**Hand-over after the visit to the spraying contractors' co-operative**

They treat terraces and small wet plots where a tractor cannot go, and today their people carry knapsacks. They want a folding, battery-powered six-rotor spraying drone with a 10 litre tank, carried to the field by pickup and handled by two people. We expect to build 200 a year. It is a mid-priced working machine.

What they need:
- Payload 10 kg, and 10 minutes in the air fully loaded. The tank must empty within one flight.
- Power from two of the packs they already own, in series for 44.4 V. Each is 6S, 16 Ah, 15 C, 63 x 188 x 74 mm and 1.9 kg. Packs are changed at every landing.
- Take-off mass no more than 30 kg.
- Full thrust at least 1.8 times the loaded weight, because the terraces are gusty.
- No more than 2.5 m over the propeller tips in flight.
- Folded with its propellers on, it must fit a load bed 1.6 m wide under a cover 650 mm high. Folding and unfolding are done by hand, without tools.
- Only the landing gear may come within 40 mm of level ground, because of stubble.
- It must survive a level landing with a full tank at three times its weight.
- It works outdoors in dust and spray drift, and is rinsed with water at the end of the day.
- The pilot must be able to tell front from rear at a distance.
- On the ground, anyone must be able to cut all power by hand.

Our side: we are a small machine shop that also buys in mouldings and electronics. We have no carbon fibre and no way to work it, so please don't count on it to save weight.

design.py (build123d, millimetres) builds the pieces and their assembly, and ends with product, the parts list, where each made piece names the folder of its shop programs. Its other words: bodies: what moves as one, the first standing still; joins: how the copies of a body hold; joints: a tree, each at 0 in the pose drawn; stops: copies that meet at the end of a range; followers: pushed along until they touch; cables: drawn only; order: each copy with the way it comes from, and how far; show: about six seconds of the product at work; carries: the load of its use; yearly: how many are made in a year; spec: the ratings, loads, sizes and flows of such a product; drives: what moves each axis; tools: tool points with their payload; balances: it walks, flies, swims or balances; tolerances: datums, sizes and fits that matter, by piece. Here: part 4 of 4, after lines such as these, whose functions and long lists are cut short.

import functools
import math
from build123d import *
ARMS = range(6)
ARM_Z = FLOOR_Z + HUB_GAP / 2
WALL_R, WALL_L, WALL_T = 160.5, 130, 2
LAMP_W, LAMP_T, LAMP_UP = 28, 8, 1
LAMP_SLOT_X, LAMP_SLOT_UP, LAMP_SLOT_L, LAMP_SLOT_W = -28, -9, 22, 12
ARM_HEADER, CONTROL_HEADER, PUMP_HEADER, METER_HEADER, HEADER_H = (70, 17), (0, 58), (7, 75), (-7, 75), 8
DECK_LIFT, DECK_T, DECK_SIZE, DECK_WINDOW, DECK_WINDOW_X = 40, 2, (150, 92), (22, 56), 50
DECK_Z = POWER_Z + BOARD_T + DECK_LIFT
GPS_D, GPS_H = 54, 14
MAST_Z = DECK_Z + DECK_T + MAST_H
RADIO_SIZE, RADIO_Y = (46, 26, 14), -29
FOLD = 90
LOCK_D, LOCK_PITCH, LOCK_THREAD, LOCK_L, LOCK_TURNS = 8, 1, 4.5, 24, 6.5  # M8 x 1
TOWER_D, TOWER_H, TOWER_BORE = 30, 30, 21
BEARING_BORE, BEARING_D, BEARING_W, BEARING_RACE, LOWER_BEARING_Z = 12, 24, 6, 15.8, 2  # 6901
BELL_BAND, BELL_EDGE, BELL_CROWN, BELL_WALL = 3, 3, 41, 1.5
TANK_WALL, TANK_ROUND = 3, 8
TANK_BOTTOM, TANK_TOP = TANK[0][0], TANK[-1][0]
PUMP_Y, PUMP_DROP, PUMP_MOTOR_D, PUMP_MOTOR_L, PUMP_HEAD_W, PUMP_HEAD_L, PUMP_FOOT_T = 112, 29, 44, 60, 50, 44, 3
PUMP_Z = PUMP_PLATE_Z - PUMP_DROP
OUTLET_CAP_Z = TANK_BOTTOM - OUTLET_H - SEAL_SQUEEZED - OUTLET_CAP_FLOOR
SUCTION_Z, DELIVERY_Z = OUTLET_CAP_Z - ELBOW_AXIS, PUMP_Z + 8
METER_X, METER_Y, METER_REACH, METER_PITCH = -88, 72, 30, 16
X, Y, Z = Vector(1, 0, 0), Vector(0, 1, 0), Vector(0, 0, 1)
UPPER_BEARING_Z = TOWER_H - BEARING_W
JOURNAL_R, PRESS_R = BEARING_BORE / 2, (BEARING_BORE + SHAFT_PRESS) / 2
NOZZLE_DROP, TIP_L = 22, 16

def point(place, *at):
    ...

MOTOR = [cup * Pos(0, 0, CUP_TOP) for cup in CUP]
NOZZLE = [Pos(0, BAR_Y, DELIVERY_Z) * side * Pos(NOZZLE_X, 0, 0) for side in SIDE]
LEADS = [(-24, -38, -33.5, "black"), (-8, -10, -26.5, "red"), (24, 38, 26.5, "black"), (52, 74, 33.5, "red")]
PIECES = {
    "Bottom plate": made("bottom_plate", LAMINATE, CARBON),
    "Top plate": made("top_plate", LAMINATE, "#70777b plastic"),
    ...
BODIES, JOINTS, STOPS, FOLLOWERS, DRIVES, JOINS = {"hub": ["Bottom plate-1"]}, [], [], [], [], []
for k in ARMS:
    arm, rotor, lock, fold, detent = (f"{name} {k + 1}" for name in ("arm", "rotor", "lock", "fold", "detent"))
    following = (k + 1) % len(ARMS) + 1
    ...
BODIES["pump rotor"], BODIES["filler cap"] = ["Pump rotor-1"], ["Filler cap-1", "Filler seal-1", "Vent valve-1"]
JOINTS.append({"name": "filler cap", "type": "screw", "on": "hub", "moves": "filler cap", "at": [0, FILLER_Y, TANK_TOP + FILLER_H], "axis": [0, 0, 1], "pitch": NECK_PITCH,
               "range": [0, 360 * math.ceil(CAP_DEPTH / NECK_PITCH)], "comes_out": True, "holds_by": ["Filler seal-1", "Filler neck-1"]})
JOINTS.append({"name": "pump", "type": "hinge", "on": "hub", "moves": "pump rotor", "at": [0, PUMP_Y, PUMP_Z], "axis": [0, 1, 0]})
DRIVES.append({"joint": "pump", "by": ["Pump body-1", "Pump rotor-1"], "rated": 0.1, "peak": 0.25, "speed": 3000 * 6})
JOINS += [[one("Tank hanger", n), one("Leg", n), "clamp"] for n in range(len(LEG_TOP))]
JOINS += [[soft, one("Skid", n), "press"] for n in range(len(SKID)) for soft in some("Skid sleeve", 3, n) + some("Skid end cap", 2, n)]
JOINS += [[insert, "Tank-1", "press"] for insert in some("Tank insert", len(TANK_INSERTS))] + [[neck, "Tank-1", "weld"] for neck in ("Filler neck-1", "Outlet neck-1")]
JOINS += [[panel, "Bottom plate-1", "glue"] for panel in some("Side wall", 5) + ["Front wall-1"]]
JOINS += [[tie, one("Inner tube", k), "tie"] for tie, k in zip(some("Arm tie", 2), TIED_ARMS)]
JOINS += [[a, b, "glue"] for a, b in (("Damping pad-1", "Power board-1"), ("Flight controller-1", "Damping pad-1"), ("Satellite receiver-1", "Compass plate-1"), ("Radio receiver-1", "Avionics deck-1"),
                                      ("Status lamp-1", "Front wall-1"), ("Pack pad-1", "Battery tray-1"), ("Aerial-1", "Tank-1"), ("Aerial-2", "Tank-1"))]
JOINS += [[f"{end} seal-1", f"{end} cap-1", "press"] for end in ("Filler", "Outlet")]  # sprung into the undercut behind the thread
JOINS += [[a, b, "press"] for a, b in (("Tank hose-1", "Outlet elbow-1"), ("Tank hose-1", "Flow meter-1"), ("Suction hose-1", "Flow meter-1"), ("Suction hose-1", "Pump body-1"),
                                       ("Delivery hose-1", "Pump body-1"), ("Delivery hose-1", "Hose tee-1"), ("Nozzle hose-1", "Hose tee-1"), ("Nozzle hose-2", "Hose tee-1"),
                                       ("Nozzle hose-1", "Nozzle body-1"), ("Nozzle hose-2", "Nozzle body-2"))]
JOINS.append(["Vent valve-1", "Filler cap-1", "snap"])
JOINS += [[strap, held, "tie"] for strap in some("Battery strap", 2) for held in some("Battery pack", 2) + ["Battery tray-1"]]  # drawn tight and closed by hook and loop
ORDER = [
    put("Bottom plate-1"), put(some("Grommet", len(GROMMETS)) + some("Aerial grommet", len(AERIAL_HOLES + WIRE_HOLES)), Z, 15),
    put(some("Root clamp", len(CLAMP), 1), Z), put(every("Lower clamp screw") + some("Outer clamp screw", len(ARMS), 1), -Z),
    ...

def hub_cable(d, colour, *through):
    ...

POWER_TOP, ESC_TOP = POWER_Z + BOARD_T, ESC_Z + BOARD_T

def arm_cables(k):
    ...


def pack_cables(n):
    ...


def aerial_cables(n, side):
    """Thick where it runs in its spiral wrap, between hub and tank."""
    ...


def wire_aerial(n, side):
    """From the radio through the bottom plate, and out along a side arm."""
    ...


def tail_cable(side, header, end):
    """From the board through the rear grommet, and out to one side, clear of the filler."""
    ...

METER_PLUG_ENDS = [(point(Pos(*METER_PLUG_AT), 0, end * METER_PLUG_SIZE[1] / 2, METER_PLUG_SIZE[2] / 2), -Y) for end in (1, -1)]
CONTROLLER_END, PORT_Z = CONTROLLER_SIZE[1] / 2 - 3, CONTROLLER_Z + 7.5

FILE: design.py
# Rails. 44.4 V: two 6S 16 Ah packs, good for 240 A, in series through 250 A of fuses (two of 125 A) on the power board, by four 8 AWG leads and 250 A plugs; 77 A in hover and 230 A at most.
# 44.4 V, 13 A in hover and 38 A at most: a 60 A fuse, an XT60 and a 12 AWG pair to each speed controller; three phase leads from there to its stator. There are no brakes or encoders.
# Each controller reads a shunt and a thermistor, and holds its supply to 38 A and its phases to 50 A, which is the peak torque; a shorted one blows its own fuse only.
# 12 V, 4 A: fused converter on the power board, to the pump, whose speed the flight controller sets by the flow meter. It stops under 34 V.
# 5 V, 2 A: fused converter on the power board that runs down to 10 V, to flight controller, receivers and lamp, and through a fuse of its own to the flow meter.
# Signals: one loom from the flight controller to the board, whose headers pass them to the six speed controllers, the pump and the flow meter.
# Stop: the radio disarms the motors, and pulling any bullet plug cuts all power.
CABLES = [
    *[lead for k in ARMS for lead in arm_cables(k)], *[lead for n in range(len(LEADS)) for lead in pack_cables(n)], *aerial_cables(0, -1), *aerial_cables(1, 1), wire_aerial(0, 1), wire_aerial(1, -1),
    tail_cable(1, PUMP_HEADER, [((138, 135, 272), (1, 0, -0.9)), ((157, 135, 185), -Z), ((95, 112, 100), (-1, -0.3, -0.7)), ((PUMP_MOTOR_D / 2, 95, PUMP_Z), -X)]),
    tail_cable(-1, METER_HEADER, METER_PLUG_ENDS[:1]),
    hub_cable(3, "#d9b48c", METER_PLUG_ENDS[1], ((-141, 8, 294), (-1, -1, 0)), ((-163, -8, 272), (-0.2, 0, -1)), ((-157, 30, 170), (0.2, 0.4, -1)), ((-100, 65, 95), (1, 0.4, -1.2)), ((METER_X - 11, METER_Y, SUCTION_Z + 12), -Z)),
    hub_cable(5, "grey", ((0, CONTROLLER_END, PORT_Z), Y), ((0, 47, PORT_Z + 6), (0, 1, 0.4)), ((*CONTROL_HEADER, POWER_TOP + HEADER_H), -Z)),
    hub_cable(4, "black", ((GPS_D / 2, 0, MAST_Z + 6), X), ((DECK_WINDOW_X - 4, 6, MAST_Z - 16), -Z), ((DECK_WINDOW_X, 20, DECK_Z - 8), (0, 0.3, -1)), ((34, 52, PORT_Z + 6), (-1, 0.3, -0.2)), ((14, CONTROLLER_END, PORT_Z), -Y)),
    hub_cable(4, "white", ((RADIO_SIZE[0] / 2, RADIO_Y + 5, DECK_Z + 7), X), ((DECK_WINDOW_X, RADIO_Y + 10, DECK_Z - 6), -Z), ((32, -48, PORT_Z + 4), (-1, -0.4, -0.2)), ((14, -CONTROLLER_END, PORT_Z), Y)),
    hub_cable(4, "black", ((-14, -CONTROLLER_END, PORT_Z), -Y), ((-34, -80, ARM_Z + 8), -Y), ((-37, -118, ARM_Z - 3), (-0.2, -1, -0.2)), ((-41, -140, ARM_Z - 7), (0.1, -1, -0.1)), ((LAMP_SLOT_X - 4, -WALL_R + 2, ARM_Z + LAMP_SLOT_UP), (0.4, -1, 0)), ((-LAMP_W / 2, -WALL_R - 6, ARM_Z - 6), X))]

product = {
    "name": "Folding six-rotor crop-spraying drone (hexacopter), 10 litres",
    "yearly": 200,
    "pieces": PIECES,
    "bodies": BODIES,
    "joins": JOINS,
    "joints": JOINTS,
    "stops": STOPS,
    "followers": FOLLOWERS,
    "drives": DRIVES,
    "balances": True,  # it flies
    "tools": [{"on": "Tank-1", "at": [0, 0, TANK_BOTTOM + TANK_WALL], "payload_kg": 10}],
    "carries": [{"on": ["Tank-1"], "newtons": 100}],
    "cables": CABLES,
    "tolerances": {
        "Motor base": {"features": [{"at": [0, 0, z + BEARING_W / 2], "size": "JS6"} for z in (LOWER_BEARING_Z, UPPER_BEARING_Z)]},
        "Motor bell": {"features": [{"at": [0, 0, BELL_CROWN], "size": "H6"}]},
        "Motor shaft": {"features": [{"at": [PRESS_R, 0, BELL_CROWN], "size": "js6"}, {"at": [JOURNAL_R, 0, UPPER_BEARING_Z], "size": "h6"}]}},
    "order": ORDER,
    "show": [
        {"move": {f"lock {k + 1}": 360 * LOCK_TURNS for k in ARMS}, "seconds": 0.4},
        {"move": {f"fold {k + 1}": FOLD for k in ARMS}, "seconds": 1.2},
        {"move": {f"fold {k + 1}": 0 for k in ARMS}, "seconds": 1.2},
        {"move": {f"lock {k + 1}": 0 for k in ARMS}, "seconds": 0.4},
        {"move": {**{f"rotor {k + 1}": 2160 for k in ARMS}, "pump": 2160}, "seconds": 3, "steady": True}],
    "spec": {
        "grams": 15000,
        "volts": 44.4, "watts": 3400, "run_hours": 0.17, "use": "outdoor", "rpm": 3200,
        "loads": [{"on": "Motor base-1", "newtons": 142, "way": [0, 0, 1], "at": point(MOTOR[0], 0, 0, TOWER_H)}],  # one rotor at full throttle, in a gust
        "flows": [{"of": "water", "bar": 4, "in": [0, 0, OUTLET_CAP_Z + 2], "out": point(nozzle, 0, 0, -NOZZLE_DROP), "bore": 4} for nozzle in NOZZLE],
    },
}
